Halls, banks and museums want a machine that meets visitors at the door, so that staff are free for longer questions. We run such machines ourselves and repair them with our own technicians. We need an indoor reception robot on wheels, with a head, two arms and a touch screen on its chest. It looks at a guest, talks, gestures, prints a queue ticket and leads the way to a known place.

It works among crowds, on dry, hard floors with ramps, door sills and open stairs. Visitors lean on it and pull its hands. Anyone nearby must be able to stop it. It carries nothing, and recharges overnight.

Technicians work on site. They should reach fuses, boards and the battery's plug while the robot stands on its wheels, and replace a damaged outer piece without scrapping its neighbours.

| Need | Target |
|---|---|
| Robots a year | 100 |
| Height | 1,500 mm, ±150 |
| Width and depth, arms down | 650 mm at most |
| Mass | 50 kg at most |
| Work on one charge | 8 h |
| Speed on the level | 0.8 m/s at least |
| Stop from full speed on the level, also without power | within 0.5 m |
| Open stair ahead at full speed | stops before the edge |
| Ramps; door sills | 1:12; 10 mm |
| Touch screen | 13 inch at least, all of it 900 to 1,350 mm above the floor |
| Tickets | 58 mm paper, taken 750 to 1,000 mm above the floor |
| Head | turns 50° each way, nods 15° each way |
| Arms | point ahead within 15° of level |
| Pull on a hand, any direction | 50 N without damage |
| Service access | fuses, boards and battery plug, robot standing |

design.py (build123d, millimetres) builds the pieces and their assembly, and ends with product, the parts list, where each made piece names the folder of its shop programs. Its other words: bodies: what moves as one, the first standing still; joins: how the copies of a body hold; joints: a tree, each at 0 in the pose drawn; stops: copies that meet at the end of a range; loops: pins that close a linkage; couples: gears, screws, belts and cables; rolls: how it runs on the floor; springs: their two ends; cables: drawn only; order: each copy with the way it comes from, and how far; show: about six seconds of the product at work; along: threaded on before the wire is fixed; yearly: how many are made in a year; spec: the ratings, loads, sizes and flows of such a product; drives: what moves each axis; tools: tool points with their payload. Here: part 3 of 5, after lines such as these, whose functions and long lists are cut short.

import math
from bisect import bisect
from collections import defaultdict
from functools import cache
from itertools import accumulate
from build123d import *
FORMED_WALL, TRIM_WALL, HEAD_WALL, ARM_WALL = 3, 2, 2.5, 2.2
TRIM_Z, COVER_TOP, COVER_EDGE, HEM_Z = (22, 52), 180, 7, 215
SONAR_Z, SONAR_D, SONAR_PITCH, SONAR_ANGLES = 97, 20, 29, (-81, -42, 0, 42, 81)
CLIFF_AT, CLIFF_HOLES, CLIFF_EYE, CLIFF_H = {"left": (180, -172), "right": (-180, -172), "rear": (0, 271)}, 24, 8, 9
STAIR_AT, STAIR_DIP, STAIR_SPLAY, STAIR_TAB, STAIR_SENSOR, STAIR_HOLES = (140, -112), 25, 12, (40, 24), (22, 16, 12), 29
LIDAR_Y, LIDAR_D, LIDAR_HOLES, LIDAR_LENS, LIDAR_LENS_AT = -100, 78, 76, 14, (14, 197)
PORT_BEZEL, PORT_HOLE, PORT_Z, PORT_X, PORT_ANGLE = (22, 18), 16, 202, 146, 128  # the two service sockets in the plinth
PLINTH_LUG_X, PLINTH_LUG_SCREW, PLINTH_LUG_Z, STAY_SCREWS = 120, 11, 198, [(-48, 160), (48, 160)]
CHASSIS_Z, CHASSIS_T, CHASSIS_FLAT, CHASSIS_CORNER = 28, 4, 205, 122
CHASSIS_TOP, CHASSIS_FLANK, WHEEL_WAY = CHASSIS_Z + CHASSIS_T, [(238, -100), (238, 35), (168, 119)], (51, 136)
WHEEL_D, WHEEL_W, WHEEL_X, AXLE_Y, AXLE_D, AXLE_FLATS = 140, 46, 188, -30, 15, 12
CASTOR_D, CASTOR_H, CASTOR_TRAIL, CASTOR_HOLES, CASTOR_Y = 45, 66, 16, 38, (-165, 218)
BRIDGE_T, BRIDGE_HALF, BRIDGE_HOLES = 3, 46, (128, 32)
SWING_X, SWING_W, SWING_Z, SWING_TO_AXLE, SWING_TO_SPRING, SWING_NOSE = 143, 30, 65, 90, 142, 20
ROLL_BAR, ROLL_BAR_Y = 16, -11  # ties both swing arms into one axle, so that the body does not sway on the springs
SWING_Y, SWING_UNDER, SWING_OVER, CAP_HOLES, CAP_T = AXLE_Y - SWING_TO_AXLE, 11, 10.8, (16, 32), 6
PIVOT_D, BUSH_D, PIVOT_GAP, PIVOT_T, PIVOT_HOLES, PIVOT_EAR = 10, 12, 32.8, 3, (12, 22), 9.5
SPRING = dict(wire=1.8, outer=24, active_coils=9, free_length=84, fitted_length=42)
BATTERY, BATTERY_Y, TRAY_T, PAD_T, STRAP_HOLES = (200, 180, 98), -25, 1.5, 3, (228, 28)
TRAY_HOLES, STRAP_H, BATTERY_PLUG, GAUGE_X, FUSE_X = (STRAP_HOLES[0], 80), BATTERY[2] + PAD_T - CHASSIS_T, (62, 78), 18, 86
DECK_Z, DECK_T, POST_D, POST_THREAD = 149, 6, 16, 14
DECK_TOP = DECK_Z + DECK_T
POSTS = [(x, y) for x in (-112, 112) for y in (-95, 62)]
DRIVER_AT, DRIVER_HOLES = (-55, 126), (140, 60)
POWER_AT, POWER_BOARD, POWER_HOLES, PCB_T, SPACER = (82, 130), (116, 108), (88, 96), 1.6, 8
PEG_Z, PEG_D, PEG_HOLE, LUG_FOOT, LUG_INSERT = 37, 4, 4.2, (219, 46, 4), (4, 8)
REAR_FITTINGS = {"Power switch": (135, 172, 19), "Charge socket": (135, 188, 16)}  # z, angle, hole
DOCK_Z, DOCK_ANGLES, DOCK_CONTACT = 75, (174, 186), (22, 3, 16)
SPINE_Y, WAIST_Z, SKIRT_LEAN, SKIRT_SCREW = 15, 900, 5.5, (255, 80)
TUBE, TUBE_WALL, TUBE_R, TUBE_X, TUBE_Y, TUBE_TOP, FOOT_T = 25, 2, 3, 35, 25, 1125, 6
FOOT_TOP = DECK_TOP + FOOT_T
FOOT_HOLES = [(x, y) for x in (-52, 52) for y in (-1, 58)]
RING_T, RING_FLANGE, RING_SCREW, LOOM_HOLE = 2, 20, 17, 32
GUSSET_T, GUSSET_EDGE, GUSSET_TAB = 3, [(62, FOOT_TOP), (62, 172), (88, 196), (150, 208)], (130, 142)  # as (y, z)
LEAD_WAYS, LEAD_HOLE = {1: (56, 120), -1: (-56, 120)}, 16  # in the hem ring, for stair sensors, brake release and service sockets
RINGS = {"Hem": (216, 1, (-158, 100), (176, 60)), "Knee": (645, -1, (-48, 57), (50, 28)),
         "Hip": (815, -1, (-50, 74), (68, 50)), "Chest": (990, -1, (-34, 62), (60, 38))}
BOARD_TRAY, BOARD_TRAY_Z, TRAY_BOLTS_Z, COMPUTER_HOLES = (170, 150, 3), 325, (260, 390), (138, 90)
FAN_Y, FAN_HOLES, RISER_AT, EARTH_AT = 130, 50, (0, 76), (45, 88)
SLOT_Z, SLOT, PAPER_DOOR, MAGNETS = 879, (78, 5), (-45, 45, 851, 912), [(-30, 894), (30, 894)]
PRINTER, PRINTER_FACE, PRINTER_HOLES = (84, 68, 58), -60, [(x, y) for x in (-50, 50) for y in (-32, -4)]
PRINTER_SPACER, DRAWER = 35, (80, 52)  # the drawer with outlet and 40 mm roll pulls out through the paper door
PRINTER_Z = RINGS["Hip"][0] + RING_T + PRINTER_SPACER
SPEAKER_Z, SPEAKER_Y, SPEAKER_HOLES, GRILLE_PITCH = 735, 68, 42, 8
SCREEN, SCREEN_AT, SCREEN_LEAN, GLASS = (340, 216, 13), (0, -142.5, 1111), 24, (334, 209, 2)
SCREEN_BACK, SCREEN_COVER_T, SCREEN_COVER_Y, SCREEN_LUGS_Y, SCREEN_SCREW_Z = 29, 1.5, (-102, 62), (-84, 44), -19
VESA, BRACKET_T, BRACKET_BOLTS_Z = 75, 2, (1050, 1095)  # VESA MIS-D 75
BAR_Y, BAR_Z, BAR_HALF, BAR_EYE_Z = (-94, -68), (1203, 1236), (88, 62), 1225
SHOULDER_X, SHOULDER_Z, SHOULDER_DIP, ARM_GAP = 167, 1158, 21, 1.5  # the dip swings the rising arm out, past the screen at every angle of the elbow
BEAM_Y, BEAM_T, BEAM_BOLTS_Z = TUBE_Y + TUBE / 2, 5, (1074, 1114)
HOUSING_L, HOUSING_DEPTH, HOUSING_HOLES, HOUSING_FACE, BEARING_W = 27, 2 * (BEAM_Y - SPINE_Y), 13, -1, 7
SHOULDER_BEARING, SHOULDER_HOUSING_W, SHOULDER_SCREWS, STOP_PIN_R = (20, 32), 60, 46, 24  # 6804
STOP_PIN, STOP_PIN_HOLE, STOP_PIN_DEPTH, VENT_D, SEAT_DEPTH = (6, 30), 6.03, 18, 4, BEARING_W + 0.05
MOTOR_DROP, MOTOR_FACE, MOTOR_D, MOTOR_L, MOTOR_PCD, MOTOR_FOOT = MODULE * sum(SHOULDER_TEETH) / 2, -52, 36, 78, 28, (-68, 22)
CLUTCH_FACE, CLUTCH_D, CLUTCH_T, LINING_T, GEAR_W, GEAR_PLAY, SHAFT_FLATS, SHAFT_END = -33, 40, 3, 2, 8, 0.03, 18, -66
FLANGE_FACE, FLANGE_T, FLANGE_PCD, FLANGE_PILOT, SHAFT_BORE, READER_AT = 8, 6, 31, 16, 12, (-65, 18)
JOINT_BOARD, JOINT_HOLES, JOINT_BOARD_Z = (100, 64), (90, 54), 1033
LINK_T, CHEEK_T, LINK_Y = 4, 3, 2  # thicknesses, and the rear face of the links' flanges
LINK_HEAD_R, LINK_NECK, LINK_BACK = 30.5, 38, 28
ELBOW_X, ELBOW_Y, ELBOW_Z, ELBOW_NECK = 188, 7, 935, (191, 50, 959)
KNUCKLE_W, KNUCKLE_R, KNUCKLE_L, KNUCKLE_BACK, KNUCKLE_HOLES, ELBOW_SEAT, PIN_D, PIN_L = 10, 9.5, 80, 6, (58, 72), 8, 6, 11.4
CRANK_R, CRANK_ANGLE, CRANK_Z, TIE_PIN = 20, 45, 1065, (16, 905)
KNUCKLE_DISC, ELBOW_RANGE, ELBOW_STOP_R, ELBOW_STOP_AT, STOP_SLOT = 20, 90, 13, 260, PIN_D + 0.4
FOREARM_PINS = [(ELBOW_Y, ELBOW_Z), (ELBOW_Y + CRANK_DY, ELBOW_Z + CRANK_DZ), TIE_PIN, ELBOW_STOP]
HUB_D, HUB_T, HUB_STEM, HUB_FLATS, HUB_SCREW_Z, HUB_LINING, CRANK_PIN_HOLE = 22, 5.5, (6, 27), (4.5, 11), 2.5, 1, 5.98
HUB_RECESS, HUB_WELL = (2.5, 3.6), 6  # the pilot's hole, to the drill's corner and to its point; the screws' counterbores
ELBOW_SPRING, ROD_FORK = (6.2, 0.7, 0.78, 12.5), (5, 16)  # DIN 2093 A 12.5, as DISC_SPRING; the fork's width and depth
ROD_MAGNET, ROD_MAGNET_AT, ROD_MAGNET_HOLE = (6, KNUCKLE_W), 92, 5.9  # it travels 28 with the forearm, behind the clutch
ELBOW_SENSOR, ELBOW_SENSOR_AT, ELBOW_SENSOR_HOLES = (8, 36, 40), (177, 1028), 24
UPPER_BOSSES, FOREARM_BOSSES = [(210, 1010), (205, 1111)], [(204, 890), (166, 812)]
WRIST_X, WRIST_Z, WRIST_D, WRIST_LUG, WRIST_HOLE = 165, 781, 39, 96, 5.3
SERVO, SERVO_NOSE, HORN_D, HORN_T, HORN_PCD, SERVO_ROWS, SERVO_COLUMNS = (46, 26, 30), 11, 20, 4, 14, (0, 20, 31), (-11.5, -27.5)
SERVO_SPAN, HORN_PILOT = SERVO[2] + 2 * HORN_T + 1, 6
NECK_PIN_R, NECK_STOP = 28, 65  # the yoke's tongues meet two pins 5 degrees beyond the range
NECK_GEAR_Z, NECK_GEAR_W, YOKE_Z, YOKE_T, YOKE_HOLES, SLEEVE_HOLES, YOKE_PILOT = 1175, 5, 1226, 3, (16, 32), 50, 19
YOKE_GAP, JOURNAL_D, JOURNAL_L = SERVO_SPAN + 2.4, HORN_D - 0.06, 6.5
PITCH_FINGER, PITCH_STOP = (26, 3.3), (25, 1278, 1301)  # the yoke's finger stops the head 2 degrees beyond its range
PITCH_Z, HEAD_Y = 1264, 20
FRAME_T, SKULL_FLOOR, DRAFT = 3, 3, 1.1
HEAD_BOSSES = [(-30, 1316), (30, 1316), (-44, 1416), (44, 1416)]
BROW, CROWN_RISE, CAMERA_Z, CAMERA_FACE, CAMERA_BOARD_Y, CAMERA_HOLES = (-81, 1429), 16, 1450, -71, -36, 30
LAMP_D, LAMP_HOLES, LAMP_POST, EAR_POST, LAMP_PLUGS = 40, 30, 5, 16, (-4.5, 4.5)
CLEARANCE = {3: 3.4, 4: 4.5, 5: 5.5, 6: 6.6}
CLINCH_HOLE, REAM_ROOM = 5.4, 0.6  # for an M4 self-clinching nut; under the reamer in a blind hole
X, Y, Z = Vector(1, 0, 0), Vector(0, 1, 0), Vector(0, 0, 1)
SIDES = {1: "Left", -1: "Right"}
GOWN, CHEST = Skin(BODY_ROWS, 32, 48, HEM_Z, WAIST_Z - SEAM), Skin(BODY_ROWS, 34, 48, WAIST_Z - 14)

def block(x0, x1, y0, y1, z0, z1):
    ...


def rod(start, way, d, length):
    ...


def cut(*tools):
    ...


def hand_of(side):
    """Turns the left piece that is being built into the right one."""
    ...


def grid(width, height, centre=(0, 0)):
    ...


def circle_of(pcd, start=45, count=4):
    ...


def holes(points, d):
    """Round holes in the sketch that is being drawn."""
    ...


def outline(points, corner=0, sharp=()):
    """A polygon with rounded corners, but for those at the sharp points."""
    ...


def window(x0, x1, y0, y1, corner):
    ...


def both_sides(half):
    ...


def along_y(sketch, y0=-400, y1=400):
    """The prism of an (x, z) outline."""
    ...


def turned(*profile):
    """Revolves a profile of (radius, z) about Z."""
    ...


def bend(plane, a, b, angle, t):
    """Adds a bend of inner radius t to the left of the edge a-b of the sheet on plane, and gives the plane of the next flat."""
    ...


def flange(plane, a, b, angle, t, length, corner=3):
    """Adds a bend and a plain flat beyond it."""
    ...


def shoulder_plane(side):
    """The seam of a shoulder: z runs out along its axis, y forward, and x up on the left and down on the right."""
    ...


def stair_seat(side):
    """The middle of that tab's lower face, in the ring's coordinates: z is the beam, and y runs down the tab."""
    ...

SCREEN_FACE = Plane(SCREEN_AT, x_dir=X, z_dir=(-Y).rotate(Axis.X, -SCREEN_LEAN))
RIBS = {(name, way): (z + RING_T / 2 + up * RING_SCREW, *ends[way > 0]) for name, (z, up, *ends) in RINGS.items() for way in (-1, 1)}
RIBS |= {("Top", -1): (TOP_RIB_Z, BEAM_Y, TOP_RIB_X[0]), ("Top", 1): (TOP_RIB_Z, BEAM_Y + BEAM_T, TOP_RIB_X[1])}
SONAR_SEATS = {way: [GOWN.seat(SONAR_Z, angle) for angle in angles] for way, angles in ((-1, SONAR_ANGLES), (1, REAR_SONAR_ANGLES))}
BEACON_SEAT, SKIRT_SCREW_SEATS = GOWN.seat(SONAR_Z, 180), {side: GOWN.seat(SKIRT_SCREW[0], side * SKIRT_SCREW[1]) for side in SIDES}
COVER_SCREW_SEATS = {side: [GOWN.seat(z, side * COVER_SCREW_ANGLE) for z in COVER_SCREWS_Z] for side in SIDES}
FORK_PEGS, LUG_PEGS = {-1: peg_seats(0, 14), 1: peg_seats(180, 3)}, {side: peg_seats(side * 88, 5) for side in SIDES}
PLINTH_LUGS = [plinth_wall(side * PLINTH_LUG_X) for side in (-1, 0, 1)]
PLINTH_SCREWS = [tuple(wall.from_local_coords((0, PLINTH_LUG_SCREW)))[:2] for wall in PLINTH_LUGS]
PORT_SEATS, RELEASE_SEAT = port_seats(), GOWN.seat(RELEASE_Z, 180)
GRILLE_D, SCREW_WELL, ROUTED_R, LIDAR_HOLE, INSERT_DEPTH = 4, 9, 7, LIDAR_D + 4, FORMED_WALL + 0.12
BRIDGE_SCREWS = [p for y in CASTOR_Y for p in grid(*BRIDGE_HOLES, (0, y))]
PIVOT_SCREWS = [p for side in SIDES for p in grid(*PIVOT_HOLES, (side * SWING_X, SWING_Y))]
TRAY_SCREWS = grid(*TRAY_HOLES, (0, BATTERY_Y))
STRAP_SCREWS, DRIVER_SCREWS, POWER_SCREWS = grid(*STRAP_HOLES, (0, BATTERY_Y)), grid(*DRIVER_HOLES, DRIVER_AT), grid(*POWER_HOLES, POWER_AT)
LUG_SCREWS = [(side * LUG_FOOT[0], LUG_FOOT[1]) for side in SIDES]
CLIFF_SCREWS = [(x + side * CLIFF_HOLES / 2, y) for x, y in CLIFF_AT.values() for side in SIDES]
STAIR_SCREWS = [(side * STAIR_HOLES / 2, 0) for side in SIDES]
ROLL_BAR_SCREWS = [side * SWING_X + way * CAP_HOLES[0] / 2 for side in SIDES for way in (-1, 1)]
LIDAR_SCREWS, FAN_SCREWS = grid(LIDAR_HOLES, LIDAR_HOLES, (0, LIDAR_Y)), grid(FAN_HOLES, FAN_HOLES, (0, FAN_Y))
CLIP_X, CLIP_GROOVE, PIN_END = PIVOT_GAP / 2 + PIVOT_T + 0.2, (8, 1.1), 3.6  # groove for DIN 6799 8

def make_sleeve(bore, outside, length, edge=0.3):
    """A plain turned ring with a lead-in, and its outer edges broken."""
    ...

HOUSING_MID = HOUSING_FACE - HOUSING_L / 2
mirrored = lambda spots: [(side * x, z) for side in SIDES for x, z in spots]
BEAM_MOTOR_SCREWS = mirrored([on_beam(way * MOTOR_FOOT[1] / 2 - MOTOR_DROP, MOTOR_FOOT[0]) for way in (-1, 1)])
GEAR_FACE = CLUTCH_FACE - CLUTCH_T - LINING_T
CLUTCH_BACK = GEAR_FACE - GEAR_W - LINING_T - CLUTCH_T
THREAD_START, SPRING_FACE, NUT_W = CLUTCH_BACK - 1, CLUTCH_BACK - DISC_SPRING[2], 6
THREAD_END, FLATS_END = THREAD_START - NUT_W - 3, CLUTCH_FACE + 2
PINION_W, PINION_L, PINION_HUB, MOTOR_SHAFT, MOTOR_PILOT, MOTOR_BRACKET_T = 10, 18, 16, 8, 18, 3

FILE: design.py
def make_neck_yoke():
    """One leg takes the servo's horn by its pilot and ends in the stop finger; the other is the bearing in which the journal floats."""
    x, height = YOKE_GAP / 2 - YOKE_T, PITCH_Z - YOKE_Z
    tongue = round(2 * NECK_PIN_R * math.cos(math.radians(NECK_STOP)) - STOP_PIN[0], 1)
    (reach, r), axis = PITCH_FINGER, height - 2 * YOKE_T
    with BuildSketch() as leg:
        add(window(-9, 9, 0, axis, 0))
        with Locations((0, axis)):
            Circle(HORN_D / 2 + 4)
    with BuildSketch() as stop_leg:
        add([leg.sketch, outline(both_sides([(9, axis), (r, axis + reach)]))])
        with Locations((0, axis + reach)):
            Circle(r)
    with BuildPart() as yoke:
        with BuildSketch():
            RectangleRounded(2 * x, 42, 8)
            SlotCenterToCenter(SLEEVE_HOLES, tongue, rotation=90)
            holes([(0, 0)], YOKE_PILOT + 0.2)
            holes(grid(*YOKE_HOLES), CLEARANCE[3])
            holes([(0, way * SLEEVE_HOLES / 2) for way in (-1, 1)], 3)
        extrude(amount=YOKE_T)
        for side in SIDES:
            flat = bend(Plane.XY, (side * x, side * 9), (side * x, -side * 9), 90, YOKE_T)
            extrude(flat * (stop_leg if side > 0 else leg).sketch, amount=YOKE_T, dir=flat.z_dir)
        cut(rod((0, 0, height), X, HORN_PILOT, 30), rod((0, 0, height), -X, HORN_D, 30),
            *(rod((0, y, height + z), X, CLEARANCE[3], 30) for y, z in circle_of(HORN_PCD)))
    return yoke.part


def make_pitch_journal():
    """Screwed to the servo's idler disc through the yoke's leg, which centres it."""
    with BuildPart() as journal:
        Cylinder(JOURNAL_D / 2, JOURNAL_L, align=(Align.CENTER, Align.CENTER, Align.MIN))
        chamfer(journal.edges().filter_by(GeomType.CIRCLE), 0.3)
        cut(*(rod(p, Z, CLEARANCE[3], JOURNAL_L) for p in circle_of(HORN_PCD)))
    return journal.part


FRAME_SCREWS = [(YOKE_GAP / 2 + z, PITCH_Z + x) for x in SERVO_ROWS[1:] for z in SERVO_COLUMNS]


def make_head_frame():
    """The sketch's y is the robot's z."""
    with BuildPart() as frame:
        with BuildSketch():
            add(outline(both_sides([PITCH_STOP[:2], PITCH_STOP[::2], (40, 1308), (54, 1425)]), 5))
            add(outline(both_sides([(21, 1328), (35, 1402)]), 8), mode=Mode.SUBTRACT)
            holes(FRAME_SCREWS, CLEARANCE[3])
            holes(HEAD_BOSSES, CLEARANCE[4])
        extrude(amount=FRAME_T)
    return frame.part


def make_pitch_stop():
    """Behind the servo; it meets the yoke's finger when the head is pushed down, as the head frame does the other way."""
    half, low, high = PITCH_STOP
    with BuildPart() as plate:
        with BuildSketch():
            add(window(-half, half, low, high, 4))
            holes(FRAME_SCREWS, CLEARANCE[3])
        extrude(amount=FRAME_T)
    return plate.part


# ---------------------------------------------------------------- arm links
CRANK_FACE = HUB_T + HUB_LINING  # the clutch's lengths run inward from the servo's horn
HORN_X, PLATE_FACE, HUB_THREAD = ELBOW_X + LINK_T / 2 + CRANK_FACE, CRANK_FACE + LINK_T + HUB_LINING, HUB_FLATS[1] + 2
ELBOW_SERVO_SCREWS = [(HORN_X - z, CRANK_Z + x) for x in SERVO_ROWS[::2] for z in SERVO_COLUMNS]
ELBOW_SENSOR_SCREWS = [(ELBOW_SENSOR_AT[0], ELBOW_SENSOR_AT[1] + way * ELBOW_SENSOR_HOLES / 2) for way in (-1, 1)]
KNUCKLE_SCREWS, KNUCKLE_SCREW_HOLE = [(ELBOW_X, ELBOW_Z + z) for z in KNUCKLE_HOLES], 4.1
ROD_L = math.hypot(SPINE_Y - ELBOW_Y, CRANK_Z - ELBOW_Z)


def make_upper_arm_link(side):
    """A head on the shoulder flange, a web, and a flange for servo, sensor, knuckle and shells."""
    t, head = LINK_T, shoulder_plane(1).offset(FLANGE_FACE)
    ahead = SPINE_Y - LINK_Y - t
    with BuildPart() as link:
        with BuildSketch(head):
            Circle(LINK_HEAD_R)
            add(window(-LINK_NECK, 0, -LINK_BACK, ahead, 0))
            holes([(0, 0)], FLANGE_PILOT + 0.2)
            holes(circle_of(FLANGE_PCD), CLEARANCE[4])
            with BuildLine(mode=Mode.PRIVATE):
                travel = CenterArc((0, 0), STOP_PIN_R, -25, 130)  # the stop pin's slot: the range and 5 degrees at each end
            SlotArc(travel, STOP_PIN[0] + 0.6, mode=Mode.SUBTRACT)
        extrude(amount=t)
        web = bend(head, (-LINK_NECK, -LINK_BACK), (-LINK_NECK, ahead), SHOULDER_DIP, t)
        x, top = web.origin.X, web.origin.Z
        extrude(Plane.YZ.offset(x) * outline([(LINK_Y + t, top), (SPINE_Y + LINK_BACK, top), (SPINE_Y + LINK_BACK, top - 6), (SPINE_Y + 8, 1092),
                                              (SPINE_Y + 8, 1008), (LINK_Y + t, 1008)]), amount=t, dir=X)
        bend(Plane.YZ.offset(x), (LINK_Y + t, 1008), (LINK_Y + t, top - 8), 90, t)
        root = [(x + 2 * t, 1008), (x + 2 * t, top - 8)]
        add(along_y(outline([*root, (196, 1119), (226, 1119), (231, 1098), (231, 1058), (219, 1000), (196, 986), (178, 986)], 4, root), LINK_Y - t,
                    LINK_Y))
        cut(*(rod((u, LINK_Y, z), -Y, CLEARANCE[3], t) for u, z in ELBOW_SERVO_SCREWS + ELBOW_SENSOR_SCREWS + UPPER_BOSSES),
            *(rod((u, LINK_Y, z), -Y, KNUCKLE_SCREW_HOLE, t) for u, z in KNUCKLE_SCREWS))
        hand_of(side)
    return link.part


def stop_slot():
    """The forearm's stop pin runs in it, and meets its ends a degree beyond the range."""
    with BuildSketch() as slot:
        with BuildLine(mode=Mode.PRIVATE):
            travel = CenterArc((0, 0), ELBOW_STOP_R, ELBOW_STOP_AT - ELBOW_RANGE, ELBOW_RANGE)
        SlotArc(travel, STOP_SLOT)
    return slot.sketch


def make_knuckle():
    """Carries the elbow's bush, in an H7 seat; its disc keeps fingers out of the shells' slot. The sketch's x is the robot's y."""
    with BuildPart() as knuckle:
        with BuildSketch() as sketch:
            Circle(KNUCKLE_DISC)
            add(window(KNUCKLE_BACK, 30, -30, 30, 0), mode=Mode.SUBTRACT)
            Circle(KNUCKLE_R)
            add(window(LINK_Y - ELBOW_Y, KNUCKLE_BACK, 0, KNUCKLE_L, 0))
            fillet([v for v in sketch.vertices() if 1 < abs(v.Y) < KNUCKLE_DISC], 4.5)
            holes([(0, 0)], ELBOW_SEAT)
            add(stop_slot(), mode=Mode.SUBTRACT)
        extrude(amount=KNUCKLE_W / 2, both=True)
        chamfer([e for e in knuckle.edges().filter_by(GeomType.CIRCLE) if abs(e.radius - ELBOW_SEAT / 2) < 0.01], 0.3)
        cut(*(rod((-10, y, 0), X, 4, 20) for y in KNUCKLE_HOLES))
    return knuckle.part


def cheek_outline():
    """Round the forearm's four pins, as (y, z)."""
    with BuildSketch() as cheek:
        add(outline([(-3, 936), (21, 957), (28, 951), (23, 898), (11, 898), (-2, 921)], 5.5))
    return cheek.sketch


def make_elbow_cheek():
    with BuildPart() as cheek:
        with BuildSketch():
            add(cheek_outline())
            holes(FOREARM_PINS, CLEARANCE[3])
        extrude(amount=CHEEK_T)
    return cheek.part

def make_forearm_link(side):
    """One cheek of the elbow's clevis, a flange for the shells, and a foot for the wrist."""
    t, x = LINK_T, ELBOW_X - PIN_L / 2 - LINK_T
    web, heel = Plane.YZ.offset(x), WRIST_Z + 2 * t
    root = [(x + 2 * t, 880), (x + 2 * t, 904), (WRIST_X + 8, heel), (WRIST_X - 8, heel)]
    with BuildPart() as link:
        with BuildSketch(web):
            add(cheek_outline())
            add(window(LINK_Y + t, 22, 880, 922, 0))
            holes(FOREARM_PINS, CLEARANCE[3])
        extrude(amount=t)
        bend(web, (LINK_Y + t, 880), (LINK_Y + t, 904), 90, t)
        edge = [*root[:2], (210, 901), (208, 883), (WRIST_X + 19, 806), (WRIST_X + 8, heel + 5), *root[2:], (WRIST_X - 8, 835), (x + 2 * t, 876)]
        add(along_y(outline(edge, 4, root), LINK_Y - t, LINK_Y))
        flange(Plane.XZ.offset(-LINK_Y), root[2], root[3], -90, t, 18, 5)
        cut(*(rod((u, LINK_Y, z), -Y, CLEARANCE[3], t) for u, z in FOREARM_BOSSES), rod((WRIST_X, SPINE_Y, WRIST_Z), Z, WRIST_HOLE, t))
        hand_of(side)
    return link.part


def make_clutch_hub():
    """On the servo's horn; the crank turns on its stem, whose flats drive the clutch plate."""
    (d, length), (flats, start), pilot = HUB_STEM, HUB_FLATS, HORN_PILOT / 2
    with BuildPart() as hub:
        turned((0, HUB_RECESS[1]), (pilot, HUB_RECESS[0]), (pilot, 0.3), (pilot + 0.3, 0), (HUB_D / 2, 0), (HUB_D / 2, HUB_T), (d / 2, HUB_T),
               (d / 2, length - 0.7), (d / 2 - 0.7, length), (0, length))
        cut(*(block(-d, d, way * flats / 2, way * d, start, length) for way in (-1, 1)))
        cut(*(rod((*p, z), Z, across, HUB_T) for p in circle_of(HORN_PCD) for z, across in ((0, CLEARANCE[3]), (HUB_SCREW_Z, HUB_WELL))))
    return hub.part


def make_elbow_crank():
    """The linings drive it, and slip at 3.1 N m, 70% of the servo's stall torque."""
    with BuildPart() as crank:
        with BuildSketch():
            Circle(HUB_D / 2)
            SlotCenterPoint((CRANK_R / 2, 0), (CRANK_R, 0), 13)
            holes([(0, 0)], HUB_STEM[0] + GEAR_PLAY)
            holes([(CRANK_R, 0)], CRANK_PIN_HOLE)
        extrude(amount=LINK_T)
    return crank.part


def make_elbow_rod(forked=True):
    """With the crank and the forearm it makes a parallelogram; its shank leans clear of the clutch, and carries the sensor's magnet."""
    with BuildPart() as link:
        with BuildSketch() as sketch:
            add(outline([(0, -3.5), (ROD_L, -5.7), (ROD_L, 1.3), (0, 3.5)]))
            with Locations((0, 0), (ROD_MAGNET_AT, 0), (ROD_L, 0)):
                Circle(6)
            fillet([v for v in sketch.vertices() if abs(v.Y) > 1], 6)
            holes([(0, 0), (ROD_L, 0)], PIN_D + 0.1)
            holes([(ROD_MAGNET_AT, 0)], ROD_MAGNET_HOLE)
        extrude(amount=KNUCKLE_W)
        if forked:
            with BuildSketch(Plane.XZ):
                with Locations((ROD_L, KNUCKLE_W / 2)):
                    SlotOverall(2 * ROD_FORK[1], ROD_FORK[0])
            extrude(amount=10, both=True, mode=Mode.SUBTRACT)
    return link.part


def make_elbow_pin():
    """Tapped M3 through."""
    r = PIN_D / 2
    with BuildPart() as pin:
        turned((1.5, 0), (r - 0.3, 0), (r, 0.3), (r, PIN_L - 0.3), (r - 0.3, PIN_L), (1.5, PIN_L))
    return pin.part


# ---------------------------------------------------------------- circuit boards
def bare_board(size, screws):
    with BuildPart() as board:
        with BuildSketch():
            Rectangle(*size)
            holes(grid(*screws), 3.2)
        extrude(amount=PCB_T)
    return board.part


def make_power_board():
    return bare_board(POWER_BOARD, POWER_HOLES)


def make_joint_board():
    return bare_board(JOINT_BOARD, JOINT_HOLES)


def make_lamp_board():
    with BuildPart() as board:
        with BuildSketch():
            Circle(LAMP_D / 2)
            holes([(side * LAMP_HOLES / 2, 0) for side in SIDES], 2.7)
        extrude(amount=PCB_T)
    return board.part


# ---------------------------------------------------------------- bought parts
HEADS = {"ISO4762": {3: (5.5, 3), 4: (7, 4), 5: (8.5, 5), 6: (10, 6)}, "ISO7380": {3: (5.7, 1.65), 4: (7.6, 2.2), 5: (9.5, 2.75)},
         "TAPPING": {2.2: (4.2, 1.8), 2.9: (5.5, 2.4), 4.2: (8, 3.5)}}


def make_screw(standard, d, length):
    across, high = HEADS[standard][d]
    crown = {"ISO4762": (0.45, 0.9), "ISO7380": (0.22, 0.2), "TAPPING": (0.33, 0.55)}[standard]
    with BuildPart() as screw:
        turned((0, -length), (d / 2 - 0.4, -length), (d / 2, 0.4 - length), (d / 2, 0), (across / 2, 0), (across / 2, high * crown[1]),
               (across * crown[0], high), (0, high))
        with BuildSketch(Plane.XY.offset(high)):
            RegularPolygon(d * (0.4 if standard == "ISO4762" else 0.3), 6, major_radius=False)
        extrude(amount=-high / 2, mode=Mode.SUBTRACT)
    return screw.part


def make_set_screw():
    with BuildPart() as screw:
        turned((0, -5), (1.5, -5), (2, -4.5), (2, 0), (0, 0))
    return screw.part


def make_nut(d, flats, high, collar=0):
    with BuildPart() as nut:
        with BuildSketch():
            RegularPolygon(flats / 2, 6, major_radius=False)
        extrude(amount=high)
        add(rod((0, 0, 0), Z, flats - 1, high + collar))
        Hole(d / 2)
    return nut.part


def make_shaft_nut():
    """DIN 981 KM 4, with four slots for a hook spanner."""
    return unit([make_sleeve(20, 32, NUT_W, 0)], [Rot(0, 0, a) * block(14, 17, -2, 2, 0, NUT_W) for a in range(0, 360, 90)])


def make_clinch_nut():
    return unit([rod((0, 0, 0), Z, 7.9, 2), rod((0, 0, 0), -Z, CLINCH_HOLE, 0.9)], [rod((0, 0, -1), Z, 4, 3)])


def make_washer(bore, outside, thick):
    return make_sleeve(bore, outside, thick, 0)


def unit(solids, less=()):
    """The outside of a bought unit, from plain solids."""
    with BuildPart() as part:
        add(list(solids))
        if less:
            cut(*less)
    return part.part


def make_e_clip():
    return unit([rod((0, 0, 0), Z, 16, 1)], [rod((0, 0, 0), Z, 8, 1), block(0, 9, -3.4, 3.4, 0, 1)])


def make_dowel(d, length):
    with BuildPart() as pin:
        Cylinder(d / 2, length, align=(Align.CENTER, Align.CENTER, Align.MIN))
        chamfer(pin.edges().filter_by(GeomType.CIRCLE), d / 10)
    return pin.part


def make_insert(d, length):
    return unit([rod((0, 0, 0), -Z, d + 1, length)], [rod((0, 0, 0), -Z, d, length)])


def make_magnet(d=8, length=3):
    return unit([rod((0, 0, 0), Z, d, length)])


def make_spacer(d, flats, length):
    return unit([make_nut(d, flats, length), rod((0, 0, 1), -Z, d, 6)])


def make_pivot_bush():
    return unit([rod((0, 0, 0), -Z, BUSH_D, 10), rod((0, 0, 0), Z, 18, 1)], [rod((0, 0, 1), -Z, PIVOT_D + 0.04, 11)])


def make_wheel_spring():
    return make_washer(SPRING["outer"] - 2 * SPRING["wire"], SPRING["outer"], SPRING["fitted_length"])


def make_grommet(hole, grip):
    with BuildPart() as grommet:
        r = hole / 2
        turned((r - 1.5, -1.5), (r + 2, -1.5), (r + 2, 0), (r, 0), (r, grip), (r + 0.4, grip), (r - 0.3, grip + 2), (r - 1.5, grip + 2))
    return grommet.part


def make_disc_spring(bore, t, high, outside):
    rim, land = outside / 2, outside / 50
    with BuildPart() as disc:
        turned((bore / 2, 0), (bore / 2 + land, 0), (rim, high - t), (rim, high), (rim - land, high), (bore / 2, t))
    return disc.part


AXLE_L = WHEEL_X - SWING_X + SWING_W / 2 + 2


def make_hub_stator():
    """The axle points along -Z."""
    return unit([rod((0, 0, -14), Z, 96, 28), rod((0, 0, 0), -Z, AXLE_D, AXLE_L)],
                [block(-9, 9, way * AXLE_FLATS / 2, way * 9, -AXLE_L, -WHEEL_W / 2 - 3) for way in (-1, 1)])


def make_hub_wheel():
    with BuildPart() as wheel:
        Cylinder(WHEEL_D / 2, WHEEL_W)
        fillet(wheel.edges().filter_by(GeomType.CIRCLE), 7)
        cut(rod((0, 0, -14.05), Z, 96.1, 28.1), rod((0, 0, 0), -Z, AXLE_D + 0.1, WHEEL_W),
            *(rod((0, 0, way * (WHEEL_W / 2 - 2)), Z * way, 108, 2) for way in (-1, 1)))
    return wheel.part


def make_castor_plate():
    return unit([block(-25, 25, -25, 25, -2, 0), rod((0, 0, 0), -Z, 34, 7), rod((0, 0, 0), -Z, 8, 12), rod((0, 0, -10.1), -Z, 14, 2)],
                [rod(p, -Z, CLEARANCE[5], 2) for p in grid(CASTOR_HOLES, CASTOR_HOLES)])


def make_castor_fork():
    axle = (CASTOR_TRAIL, CASTOR_D / 2 - CASTOR_H)
    with BuildPart() as fork:
        extrude(Plane.YZ * outline([(-15, -7.05), (18, -7.05), (axle[0] + 8, axle[1] - 7), (axle[0] - 7, axle[1] - 7)], 2), amount=11, both=True)
        cut(block(-8.6, 8.6, -30, 30, -10.05, -70), rod((0, 0, 0), -Z, 8.1, 12))
        add(rod((-12, *axle), X, 6, 24))
    return fork.part


def make_castor_wheel():
    with BuildPart() as wheel:
        Cylinder(CASTOR_D / 2, 17)
        fillet(wheel.edges().filter_by(GeomType.CIRCLE), 4)
        Hole(3.05)
    return wheel.part


def make_battery():
    with BuildPart() as battery:
        Box(*BATTERY, align=(Align.CENTER, Align.CENTER, Align.MIN))
        fillet(battery.edges(), 3)
        add(Pos(BATTERY_PLUG[0], BATTERY[1] / 2, BATTERY_PLUG[1]) * block(-12, 12, 0, 10, -6, 6))  # XT60 socket
        add(Pos(GAUGE_X, BATTERY[1] / 2, BATTERY_PLUG[1]) * block(-6, 6, 0, 3, -3, 3))  # RS485 socket
        add(Pos(FUSE_X, BATTERY[1] / 2, BATTERY_PLUG[1]) * block(-10, 10, 0, 3, -5, 5))  # cap of the fuse holder
    return battery.part


def flanged_box(size, screws, sockets):
    """A case on a 2 mm mounting plate, with its sockets."""
    width, depth, height = size
    return unit([block(-width / 2, width / 2, -depth / 2, depth / 2, 0, height),
                 block(-screws[0] / 2 - 5, screws[0] / 2 + 5, -depth / 2, depth / 2, 0, 2), *sockets],
                [rod(p, Z, CLEARANCE[4], 2) for p in grid(*screws)])


def make_wheel_driver():
    return flanged_box((128, 97, 31), DRIVER_HOLES, [block(x - 11, x + 11, -44, -34, 31, 38) for x in (-45, -15, 15, 45)])


def make_computer(height):
    return flanged_box((126, 104, height), COMPUTER_HOLES,
                       [block(x - 7, x + 7, way * 52, way * 54, 14, 22) for x in (-50, -30, -10, 10, 30, 50) for way in (-1, 1)])


def make_fan():
    return unit([block(-30, 30, -30, 30, 0, 15) - make_washer(26, 57, 15), block(-29, 29, -2, 2, 12, 15), block(-2, 2, -29, 29, 12, 15)],
                [rod(p, Z, CLEARANCE[4], 15) for p in grid(FAN_HOLES, FAN_HOLES)])


def make_lidar():
    x, z = LIDAR_LENS_AT
    return unit([block(-45, 45, -45, 45, 0, 4), rod((0, 0, 0), Z, LIDAR_D, HEM_Z - 3 - DECK_TOP), block(-8, 8, 30, 45, 4, 14)],
                [*(rod(p, Z, CLEARANCE[4], 4) for p in grid(LIDAR_HOLES, LIDAR_HOLES)),
                 *(rod((side * x, 7 - LIDAR_D / 2, z - DECK_TOP), -Y, LIDAR_LENS, 8) for side in SIDES)])


def make_cliff_sensor():
    """Looks down through the chassis."""
    return unit([block(-8, 8, -6, 6, 0, CLIFF_H), block(-16, 16, -6, 6, 0, 2), rod((0, 0, 0), -Z, CLIFF_EYE - 0.5, 3)],
                [rod((side * CLIFF_HOLES / 2, 0, 0), Z, CLEARANCE[3], 2) for side in SIDES])


def make_stair_sensor():
    """Its two lenses look along Z."""
    width, height, depth = STAIR_SENSOR
    x, y, ear = width / 2, height / 2, STAIR_HOLES / 2 + 4
    return unit([block(-x, x, -y, y, 0, depth), block(-ear, ear, -y, y, 0, 2)],
                [*(rod(p, Z, CLEARANCE[3], 2) for p in STAIR_SCREWS), *(rod((side * 5, 0, depth), -Z, 8, 1) for side in SIDES)])


def make_service_socket():
    x, y = (size / 2 for size in PORT_BEZEL)
    return unit([block(-x, x, -y, y, 0, 1.2), rod((0, 0, 0), -Z, PORT_HOLE - 0.2, 16)], [block(-4.2, 4.2, -1.3, 1.3, -5, 2)])


def make_sonar_pair():
    return unit([block(-28, 28, -12, 12, -16, -11), *(rod((side * SONAR_PITCH / 2, 0, 0.3), -Z, SONAR_D - 0.2, 12) for side in SIDES)])


def make_panel_fitting(hole, bezel, length):
    return unit([rod((0, 0, 0), Z, bezel, 2.5), rod((0, 0, 0), -Z, hole, length)], [rod((0, 0, 2), Z, hole - 4, 1)])


def make_dock_contact():
    """A brass button with an M6 stud"""
    across, high, stud = DOCK_CONTACT
    with BuildPart() as contact:
        turned((0, -stud), (2.3, -stud), (3, 0.7 - stud), (3, -2), (2.2, -2), (2.2, 0), (across / 2, 0), (across / 2, high - 1),
               (across / 2 - 1, high), (0, high))
    return contact.part


def make_stop_button():
    with BuildPart() as button:
        turned((0, -34), (10, -34), (10, -14), (11, -14), (11, 0), (15, 0), (15, 8), (9, 8), (9, 14), (20, 14), (20, 21), (14, 26), (0, 27))
    return button.part


def make_printer():
    """Its paper drawer is drawn shut, as a seam in the face"""
    width, depth, height = PRINTER
    outlet = SLOT_Z - PRINTER_Z
    x, z = (size / 2 for size in DRAWER)
    front = lambda gap: Pos(0, PRINTER_FACE, height / 2) * block(-x - gap, x + gap, 0, 2, -z - gap, z + gap)
    return unit([block(-width / 2, width / 2, PRINTER_FACE, PRINTER_FACE + depth - 4, 0, height), block(-56, 56, -40, 3, 0, 2),
                 block(-39, 39, PRINTER_FACE - 11, PRINTER_FACE, outlet - 5, outlet + 5)],
                [*(rod(p, Z, CLEARANCE[4], 2) for p in PRINTER_HOLES), block(-31, 31, PRINTER_FACE - 11, PRINTER_FACE, outlet - 1, outlet + 1),
                 front(0.5) - front(0)])


def make_speaker():
    return unit([block(-26, 26, -26, 26, 0, 2), Solid.make_cone(23, 14, 10, Plane.XY.offset(2)), rod((0, 0, 12), Z, 30, 9)],
                [rod(p, Z, CLEARANCE[3], 2) for p in grid(SPEAKER_HOLES, SPEAKER_HOLES)])


def make_touch_panel():
    return unit([block(-GLASS[0] / 2, GLASS[0] / 2, -GLASS[1] / 2, GLASS[1] / 2, 0, -GLASS[2]), block(-164, 164, -99, 99, -GLASS[2], -10),
                 block(-50, 50, -85, -50, -10, -22)])


def make_depth_camera():
    return unit([block(-56.8, 44.8, 0, BAR_Y[1] - BAR_Y[0] - 2, -6.8, 6.8)])


def make_head_camera():
    """The lens points along Z."""
    return unit([block(-19, 19, -16, 16, -PCB_T, 0), rod((0, 0, 0), Z, 14, CAMERA_BOARD_Y - CAMERA_FACE - 1.5), block(-5, 5, -14, -8, -6, 0)],
                [rod((side * CAMERA_HOLES / 2, 0, 0), -Z, 2.5, 2) for side in SIDES])


def make_gearmotor():
    return unit([rod((0, 0, 0), -Z, MOTOR_D, MOTOR_L), rod((0, 0, 0), Z, MOTOR_PILOT - 0.04, 2)],
                [rod((0, 0, 2), -Z, MOTOR_SHAFT + 0.04, 12), rod((0, 0, -7.95), -Z, 16.1, 4.1), *(rod(p, -Z, 3, 7) for p in circle_of(MOTOR_PCD))])


def make_gearmotor_shaft():
    return unit([rod((0, 0, -10), Z, MOTOR_SHAFT - 0.02, 32), rod((0, 0, -8), -Z, 16, 4)], [block(-5, 5, 3.5, 5, 6, 22)])


def make_ring_reader():
    """Stands on the crossbeam, z = 0, and looks at the magnet ring."""
    return unit([block(-14, 14, -4.5, 4.5, 0, 8.5)], [rod((way * READER_AT[1] / 2, 0, 0), Z, 3, 7) for way in (-1, 1)])


def make_elbow_sensor():
    """Stands on the upper arm's link, y = 0, beside the rod's magnet."""
    thick, high, length = ELBOW_SENSOR
    return unit([block(-thick / 2, thick / 2, 0, high, -length / 2, length / 2)],
                [rod((0, 0, way * ELBOW_SENSOR_HOLES / 2), Y, 3, 7) for way in (-1, 1)])


SERVO_TAPS = [(x, way, z) for x in SERVO_ROWS for z in SERVO_COLUMNS for way in (-1, 1)]


def make_servo():
    """The horn's face is z = 0, and the case runs along X."""
    length, width, depth = SERVO
    top = -HORN_T - 0.5
    with BuildPart() as case:
        extrude(Plane.XY.offset(top) * window(-SERVO_NOSE, length - SERVO_NOSE, -width / 2, width / 2, 2), amount=depth, dir=-Z)
        cut(*(rod((x, way * width / 2, z), Y * -way, 3, 6) for x, way, z in SERVO_TAPS))
        for face, way in ((top, -1), (top - depth, 1)):
            cut(rod((0, 0, face), Z * way, 8.06, 3), rod((0, 0, face + way * 2.45), Z * way, 11, 2.1))
    return case.part


def make_servo_horn(pilot):
    return unit([rod((0, 0, 0), -Z, HORN_D, HORN_T), rod((0, 0, 0), -Z, 8, HORN_T + 4), rod((0, 0, -HORN_T - 3), -Z, 10.8, 2),
                 rod((0, 0, -1), Z, 5.9, 1 + pilot)],
                [rod(p, -Z, 3, HORN_T) for p in circle_of(HORN_PCD)])


# ---------------------------------------------------------------- where each copy stands, in the order of assembly
PLACES, BODIES, JOINS, SCREWS = defaultdict(list), defaultdict(list, frame=[]), [], {}
SCREW_NAMES = {"ISO4762": "Cap screw M", "ISO7380": "Button screw M", "TAPPING": "Tapping screw "}
SEAM_LUGS = {1: "Seam lug", -1: "Right seam lug"}


def place(piece, where=Location(), body="frame"):
    """Records a copy, and gives its name."""
    PLACES[piece].append(where.location if isinstance(where, Plane) else where)
    BODIES[body].append(f"{piece}-{len(PLACES[piece])}")
    return BODIES[body][-1]


def facing(point, way, x_dir=None):
    return Plane(Vector(point), x_dir=x_dir, z_dir=way).location


def put(copies, way, travel):
    return {"put": [copies] if isinstance(copies, str) else list(copies), "from": [round(v, 5) for v in way], "travel": travel}


def first(*copies):
    return {"put": list(copies)}


def group(name, steps, way, travel):
    """Builds something aside, then puts it in."""
    return [{"group": name, "steps": steps}, put("@" + name, way, travel)]


def joined(copy, to, how):
    JOINS.append([copy, to, how])  # for the trims of chest, skirt and base, "glue" stands for double-sided tape
    return copy


def screws(standard, d, length, points, way, body="frame"):
    """The step that drives screws whose heads bear at the points and look along way."""
    # Machine screws without a lock nut, set screws and shaft nuts get medium thread locker, which has no join
    piece = f"{SCREW_NAMES[standard]}{d}x{length}"
    SCREWS[piece] = f"{standard} {'' if standard == 'TAPPING' else 'M'}{d}x{length}"
    return put([place(piece, facing(p, way), body) for p in points], way, length + 6)


def at_z(spots, z):
    return [(x, y, z) for x, y in spots]


def at_y(spots, y, side=1):
    return [(side * x, y, z) for x, z in spots]


def on(plane, spots, z):
    return [plane.from_local_coords((x, y, z)) for x, y in spots]


def clinch_nuts(sheet, points, way):
    """The step that presses M4 nuts into the face of a sheet that looks along way."""
    return put([joined(place("Clinch nut", facing(p, way)), sheet, "press") for p in points], way, 4)


def bolts(length, points, way, grip, standard="ISO4762"):
    """M5 screws with lock nuts."""
    return [screws(standard, 5, length, points, way), put([place("Lock nut M5", facing(Vector(p) - way * grip, -way)) for p in points], -way, 12)]


def bearing(size, where, outer_body, inner_body):
    return [place(f"Bearing {size} outer ring", where, outer_body), place(f"Bearing {size} inner ring", where, inner_body)]


def stop_pin(mouth, housing):
    return joined(place("Stop pin", mouth * Pos(0, 0, -STOP_PIN_DEPTH)), housing, "glue")  # retaining compound


def castor(name, y):
    swivel, spots = Pos(0, y, CASTOR_H) * Rot(0, 0, 180 * (y < 0)), grid(CASTOR_HOLES, CASTOR_HOLES, (0, y))
    parts = [place("Castor plate", swivel), place("Castor fork", swivel, f"{name} fork"),
             place("Castor wheel", swivel * facing((0, CASTOR_TRAIL, CASTOR_D / 2 - CASTOR_H), X), f"{name} wheel")]
    return group(name, [first(place("Castor bridge", Pos(0, y, CHASSIS_TOP))), put(parts, -Z, 50),
                        *bolts(12, at_z(spots, CASTOR_H - 2), -Z, 2 + BRIDGE_T, "ISO7380")], Z, 60)


def suspension(side):
    name, x, out = SIDES[side].lower(), side * SWING_X, X * side
    body, pivot, post_y = "swing axle", Vector(x, SWING_Y, SWING_Z), SWING_Y + SWING_TO_SPRING
    hub = facing((side * WHEEL_X, AXLE_Y, WHEEL_D / 2), out, Y)
    arm, post = place("Swing arm", Pos(pivot), body), place("Spring post", Pos(x, post_y, CHASSIS_TOP))
    return [
        *group(f"{name} swing arm", [
            first(arm), *(put(joined(place("Pivot bush", facing(pivot + way * (SWING_W / 2), way), body), arm, "press"), way, 15) for way in (X, -X)),
            put([place("Hub motor stator", hub, body), place("Hub motor wheel", hub, f"{name} wheel")], Z, 30),
            put(place("Axle cap", Pos(x, AXLE_Y, (WHEEL_D + AXLE_FLATS) / 2), body), Z, 70),
            screws("ISO4762", 6, 20, at_z(grid(*CAP_HOLES, (x, AXLE_Y)), (WHEEL_D + AXLE_FLATS) / 2 + CAP_T), Z, body)], Z, 90),
        put(place("Pivot pin", facing(pivot, X)), -out, 50),
        put([place("E-clip", facing(pivot + way * (CLIP_X + 0.05), way, -Z)) for way in (X, -X)], Z, 20),
        put(joined(place("Drop stop", Pos(x, post_y, CHASSIS_TOP)), post, "press"), Y, 40),
        put(place("Wheel spring", Pos(x, post_y, SWING_Z + SWING_OVER)), Z, 30),
        put(post, Z, 100),
        screws("ISO4762", 6, 16, [(x, post_y, CHASSIS_Z)], -Z)]


def panel_mount(piece, nut, seat, clear):
    """A fitting through a shell, with its nut inside."""
    return [put(place(piece, seat.offset(0.05)), seat.z_dir, 45),
            put(place(nut, facing(seat.origin - seat.z_dir * (FORMED_WALL + clear), -seat.z_dir)), -seat.z_dir, 35)]


def dock_contact(seat):
    nut = place("Nut M6", facing(seat.offset(-FORMED_WALL - 0.3 - 1.6).origin, -seat.z_dir))
    return [*panel_mount("Dock contact", "Dock washer", seat, 0.3), put(nut, -seat.z_dir, 35)]


def base():
    tray_z, board_z, bar_y, bar_z = CHASSIS_Z - TRAY_T, CHASSIS_TOP + SPACER, SWING_Y + ROLL_BAR_Y, SWING_Z + SWING_OVER
    strap = place("Battery strap", Pos(0, BATTERY_Y, CHASSIS_TOP))
    return [
        first(place("Chassis plate", Pos(0, 0, CHASSIS_Z))),
        *castor("front castor", CASTOR_Y[0]), *castor("rear castor", CASTOR_Y[1]),
        screws("ISO7380", 4, 8, at_z(BRIDGE_SCREWS, CHASSIS_TOP + BRIDGE_T), Z),
        put([place("Pivot bracket", Pos(side * SWING_X, SWING_Y, CHASSIS_TOP)) for side in SIDES], Z, 30),
        screws("ISO4762", 4, 8, at_z(PIVOT_SCREWS, CHASSIS_TOP + PIVOT_T), Z),
        *suspension(1), *suspension(-1),
        put(place("Stabiliser bar", Pos(0, bar_y, bar_z + ROLL_BAR / 2), "swing axle"), Z, 30),
        screws("ISO4762", 6, 30, [(x, bar_y, bar_z + ROLL_BAR) for x in ROLL_BAR_SCREWS], Z, "swing axle"),
        put([place("Cliff sensor", Pos(*p, CHASSIS_TOP)) for p in CLIFF_AT.values()], Z, 20),
        screws("ISO7380", 3, 6, at_z(CLIFF_SCREWS, CHASSIS_TOP + 2), Z),
        *group("strap", [first(strap), put(joined(place("Battery pad", Pos(0, BATTERY_Y, CHASSIS_Z + BATTERY[2] - 1)), strap, "glue"), -Z, 110)], Z,
               120),
        screws("ISO7380", 4, 6, at_z(STRAP_SCREWS, CHASSIS_TOP + TRAY_T), Z),
        *group("battery", [first(place("Battery tray", Pos(0, BATTERY_Y, tray_z))), put(place("Battery", Pos(0, BATTERY_Y, CHASSIS_Z)), Z, 40)], -Z,
               110),
        screws("ISO7380", 4, 6, at_z(TRAY_SCREWS, tray_z), -Z),
        put(place("Wheel driver", Pos(*DRIVER_AT, CHASSIS_TOP)), Z, 110),
        screws("ISO7380", 4, 6, at_z(DRIVER_SCREWS, CHASSIS_TOP + 2), Z),
        put([place("Board spacer", Pos(*p, CHASSIS_TOP)) for p in POWER_SCREWS], Z, 20),
        put(place("Power board", Pos(*POWER_AT, board_z)), Z, 110),
        screws("ISO7380", 3, 6, at_z(POWER_SCREWS, board_z + PCB_T), Z),
        put([place("Deck post", Pos(*p, CHASSIS_TOP)) for p in POSTS], Z, 120),
        screws("ISO4762", 6, 16, at_z(POSTS, CHASSIS_Z), -Z),
        put(place("Deck", Pos(0, 0, DECK_Z)), Z, 30),
        screws("ISO4762", 6, 16, at_z(POSTS, DECK_TOP), Z),
        put(place("Lidar", Pos(0, LIDAR_Y, DECK_TOP)), Z, 30),
        screws("ISO7380", 4, 8, at_z(LIDAR_SCREWS, DECK_TOP + 4), Z)]


def lug_inserts(lug, seats):
    return [put(joined(place("Lug insert", seat.offset(-INSERT_DEPTH)), lug, "press"), seat.z_dir, 12) for seat in seats]


def shell_screws(seats):
    return [screws("ISO7380", 4, 10, [seat.origin], seat.z_dir) for seat in seats]


def base_covers():
    """They go on last and level, and their screws are reached from above and from the side."""
    cover, hatch = place("Base cover"), place("Rear cover")
    switch, socket = (GOWN.seat(z, angle) for z, angle, _ in REAR_FITTINGS.values())
    sonars = lambda way, shell: [put(joined(place("Sonar pair", seat), shell, "glue"), -seat.z_dir, 25) for seat in SONAR_SEATS[way]]
    front = [first(cover), put(joined(place("Base trim"), cover, "glue"), Z, 180), put(joined(place("Cover rail"), cover, "glue"), Y, 30)]
    for side, hand in SIDES.items():
        lug = joined(place(SEAM_LUGS[side]), cover, "glue")
        front += group(f"{hand} lug".lower(), [first(lug), *lug_inserts(lug, COVER_SCREW_SEATS[side])], -LUG_PEGS[side][0].z_dir, 30)
    return [
        *group("base cover", [*front, *sonars(-1, cover)], -Y, 270),
        screws("ISO7380", 4, 8, at_z(LUG_SCREWS, CHASSIS_TOP + LUG_FOOT[2]), Z),
        *group("rear cover", [
            first(hatch), put(joined(place("Rear trim"), hatch, "glue"), Y, 280), put(joined(place("Cover lug"), hatch, "glue"), -Y, 30),
            *sonars(1, hatch), put(joined(place("Beacon receiver", BEACON_SEAT.offset(0.05)), hatch, "glue"), BEACON_SEAT.z_dir, 25),
            *panel_mount("Power switch", "Switch nut", switch, 0.5), *panel_mount("Charge socket", "Socket nut", socket, 0.4),
            *(step for angle in DOCK_ANGLES for step in dock_contact(GOWN.seat(DOCK_Z, angle)))], Y, 280),
        *shell_screws(COVER_SCREW_SEATS[1] + COVER_SCREW_SEATS[-1])]


def plinth():
    """Three lugs under the hem ring, and the plinth, which comes up over the column's foot and back onto them; then the stay."""
    band = place("Plinth")
    sockets = [put(joined(place("Service socket", seat), band, "glue"), seat.z_dir, 25) for seat in PORT_SEATS]
    return [put([joined(place("Plinth lug", wall), band, "glue") for wall in PLINTH_LUGS], -Z, 20),
            {"put": screws("TAPPING", 4.2, 16, at_z(PLINTH_SCREWS, RINGS["Hem"][0] + RING_T), Z)["put"], "path": [[0, 0, 50], [0, -220, 0]]},
            {"group": "plinth", "steps": [first(band), *sockets]}, {"put": ["@plinth"], "path": [[0, -4, -2], [0, 0, -70]]},
            put(joined(place("Plinth stay"), band, "glue"), -Z, 70), screws("TAPPING", 4.2, 16, at_z(STAY_SCREWS, RINGS["Hem"][0] + RING_T), Z)]


STAIR_SEATS = {side: Plane(Pos(0, 0, RINGS["Hem"][0]) * stair_seat(side).location) for side in SIDES}

def column():
    foot = place("Column foot", Pos(0, 0, DECK_TOP))
    tubes = [joined(place("Column tube", Pos(side * TUBE_X, TUBE_Y, FOOT_TOP)), foot, "weld") for side in SIDES]  # MIG fillets, in a fixture
    rings = {name: place(f"{name} ring", Pos(0, 0, ring[0])) for name, ring in RINGS.items()}
    JOINS.extend([ring, tube, "weld"] for ring in rings.values() for tube in tubes)
    trays = [Plane((0, TUBE_Y + way * TUBE / 2, BOARD_TRAY_Z), x_dir=X * -way, z_dir=Y * way) for way in (-1, 1)]
    t, hem, hip = BOARD_TRAY[2], RINGS["Hem"][0] + RING_T, RINGS["Hip"][0] + RING_T
    gussets = [place("Hem gusset", Plane.YZ.offset(side * TUBE_X - GUSSET_T / 2)) for side in SIDES]
    JOINS.extend([gusset, to, "weld"] for gusset, tube in zip(gussets, tubes) for to in (foot, tube, rings["Hem"]))  # to the ring by its tab
    weldment = [first(foot), put(tubes, Z, 30), put(gussets, Y, 40)]
    for side, tube in zip(SIDES, tubes):
        for way, heights in ((Y, TRAY_BOLTS_Z + BEAM_BOLTS_Z), (X * side, BRACKET_BOLTS_Z)):
            seats = [facing(Vector(side * TUBE_X, TUBE_Y, z) - way * (TUBE / 2), way) for z in heights]
            weldment.append(put([joined(place("Crush sleeve", seat), tube, "weld") for seat in seats], way, 30))
    for name, ring in rings.items():
        (z, face, x), under = RIBS[name, 1], at_z({"Hem": [*FAN_SCREWS, EARTH_AT], "Hip": PRINTER_HOLES}.get(name, []), RINGS[name][0])
        nuts = [clinch_nuts(ring, points, way) for points, way in ((at_y(mirrored([(x, z)]), face - RING_T), -Y), (under, -Z)) if points]
        weldment += group(f"{name} ring".lower(), [first(ring), *nuts], Z, TUBE_TOP + 30 - RINGS[name][0])
    steps = [
        *group("column", [*weldment, *plinth()], Z, 90),
        screws("ISO4762", 6, 12, at_z(FOOT_HOLES, FOOT_TOP), Z) | {"travel": 90},
        put([joined(place("Ring grommet", Pos(*(RISER_AT if name == "Hem" else (0, TUBE_Y)), RINGS[name][0] + RING_T) * Rot(180, 0, 0)), ring, "snap")
             for name, ring in rings.items()], Z, 15),
        put([joined(place("Lead grommet", Pos(*p, hem) * Rot(180, 0, 0)), rings["Hem"], "snap") for p in LEAD_WAYS.values()], Z, 15),
        put(place("Fan", Pos(0, FAN_Y, hem)), Z, 30), screws("ISO7380", 4, 20, at_z(FAN_SCREWS, hem + 15), Z),
        screws("ISO7380", 4, 6, at_z([EARTH_AT], hem), Z)]
    for seat in STAIR_SEATS.values():
        steps += [put(place("Stair sensor", seat), seat.z_dir, 60), screws("ISO7380", 3, 6, on(seat, STAIR_SCREWS, 2), seat.z_dir)]
    for half, tray in zip(("front", "back"), trays):
        plate = place("Board tray", tray)
        steps += group(f"{half} tray", [first(plate), clinch_nuts(plate, on(tray, grid(*COMPUTER_HOLES), 0), -tray.z_dir)], tray.z_dir, 20)
    steps += bolts(40, at_y(mirrored([(TUBE_X, z) for z in TRAY_BOLTS_Z]), TUBE_Y - TUBE / 2 - t), -Y, TUBE + 2 * t)
    for piece, tray in zip(("Navigation computer", "Android computer"), trays):
        steps += [put(place(piece, tray.offset(t)), tray.z_dir, 30), screws("ISO7380", 4, 8, on(tray, grid(*COMPUTER_HOLES), t + 2), tray.z_dir)]
    return [*steps, put([place("Printer spacer", Pos(*p, hip)) for p in PRINTER_HOLES], Z, 15),
            put(place("Printer", Pos(0, 0, PRINTER_Z)), -Y, 80), screws("ISO7380", 4, 8, at_z(PRINTER_HOLES, PRINTER_Z + 2), Z)]


def shoulder_drive(side):
    name, seam = SIDES[side].lower(), shoulder_plane(side)
    arm, rotor, out, along = f"{name} upper arm", f"{name} shoulder pinion", seam.z_dir, seam.offset
    motor = Plane(seam.from_local_coords((-side * MOTOR_DROP, 0, MOTOR_FACE)), x_dir=seam.x_dir, z_dir=out)
    pinion_z = GEAR_FACE - GEAR_W - 1 - MOTOR_FACE
    housing, shaft = place("Shoulder housing", along(HOUSING_MID)), place("Shoulder shaft", seam, arm)
    stack = [("Clutch spacer", CLUTCH_FACE), ("Clutch plate", CLUTCH_FACE - CLUTCH_T), ("Clutch lining", GEAR_FACE),
             ("Shoulder gear", GEAR_FACE - GEAR_W),
             ("Clutch lining", CLUTCH_BACK + CLUTCH_T), ("Clutch plate", CLUTCH_BACK), ("Disc spring", SPRING_FACE),
             ("Shaft nut", SPRING_FACE - NUT_W)]
    return [
        *group(f"{name} shoulder", [
            first(housing), put(stop_pin(seam.location * Pos(side * STOP_PIN_R, 0, HOUSING_FACE), housing), out, 25),
            put(bearing(6804, along(HOUSING_FACE - BEARING_W), "frame", arm), out, 25), put(shaft, out, 85),
            put(place("Bearing spacer", along(HOUSING_FACE - HOUSING_L + BEARING_W), arm), -out, 65),
            put(bearing(6804, along(HOUSING_FACE - HOUSING_L), "frame", arm), -out, 50),
            *(put(place(piece, along(t), arm), -out, 45) for piece, t in stack),
            put(joined(place("Magnet ring", along(THREAD_END - 4), arm), shaft, "glue"), -out, 15)], -Y, 70),
        *group(f"{name} gearmotor", [
            first(bracket := place("Motor bracket", motor)), clinch_nuts(bracket, at_y(BEAM_MOTOR_SCREWS[:2], BEAM_Y - MOTOR_BRACKET_T, side), -Y),
            put([place("Gearmotor", motor), place("Gearmotor shaft", motor, rotor)], -out, 50),
            screws("ISO7380", 3, 8, on(motor, circle_of(MOTOR_PCD), MOTOR_BRACKET_T), out),
            put(place("Shoulder pinion", motor.offset(pinion_z), rotor), out, 25),
            put(place("Set screw", facing(motor.from_local_coords((0, 8.5, pinion_z + (PINION_W + PINION_L) / 2)), -Y), rotor), -Y, 12)],
               seam.x_dir * -side, 40),
        put(place("Ring reader", facing(seam.from_local_coords((0, -HOUSING_DEPTH / 2, READER_AT[0])), -Y, seam.x_dir)), seam.x_dir * side, 35)]


YAW_SERVO = Plane((0, BEAM_Y + BEAM_T + SERVO[1] / 2, NECK_GEAR_Z))
JOINT_BOARD_SEAT = Plane((0, BEAM_Y + BEAM_T + SPACER, JOINT_BOARD_Z), x_dir=-X, z_dir=Y)


def screen_bracket(side):
    web, leg, piece = SCREEN_FACE.offset(-SCREEN_BACK - BRACKET_T), side * (TUBE_X + TUBE / 2 + BRACKET_T), f"{SIDES[side]} screen bracket"
    bracket = place(piece, web)
    nuts = clinch_nuts(bracket, on(web, [p for p in grid(VESA, VESA) if p[0] * side > 0], 0), -web.z_dir)
    return [*group(piece.lower(), [first(bracket), nuts], -Y, 80),
            *bolts(35, [(leg, TUBE_Y, z) for z in BRACKET_BOLTS_Z], X * side, TUBE + BRACKET_T)]
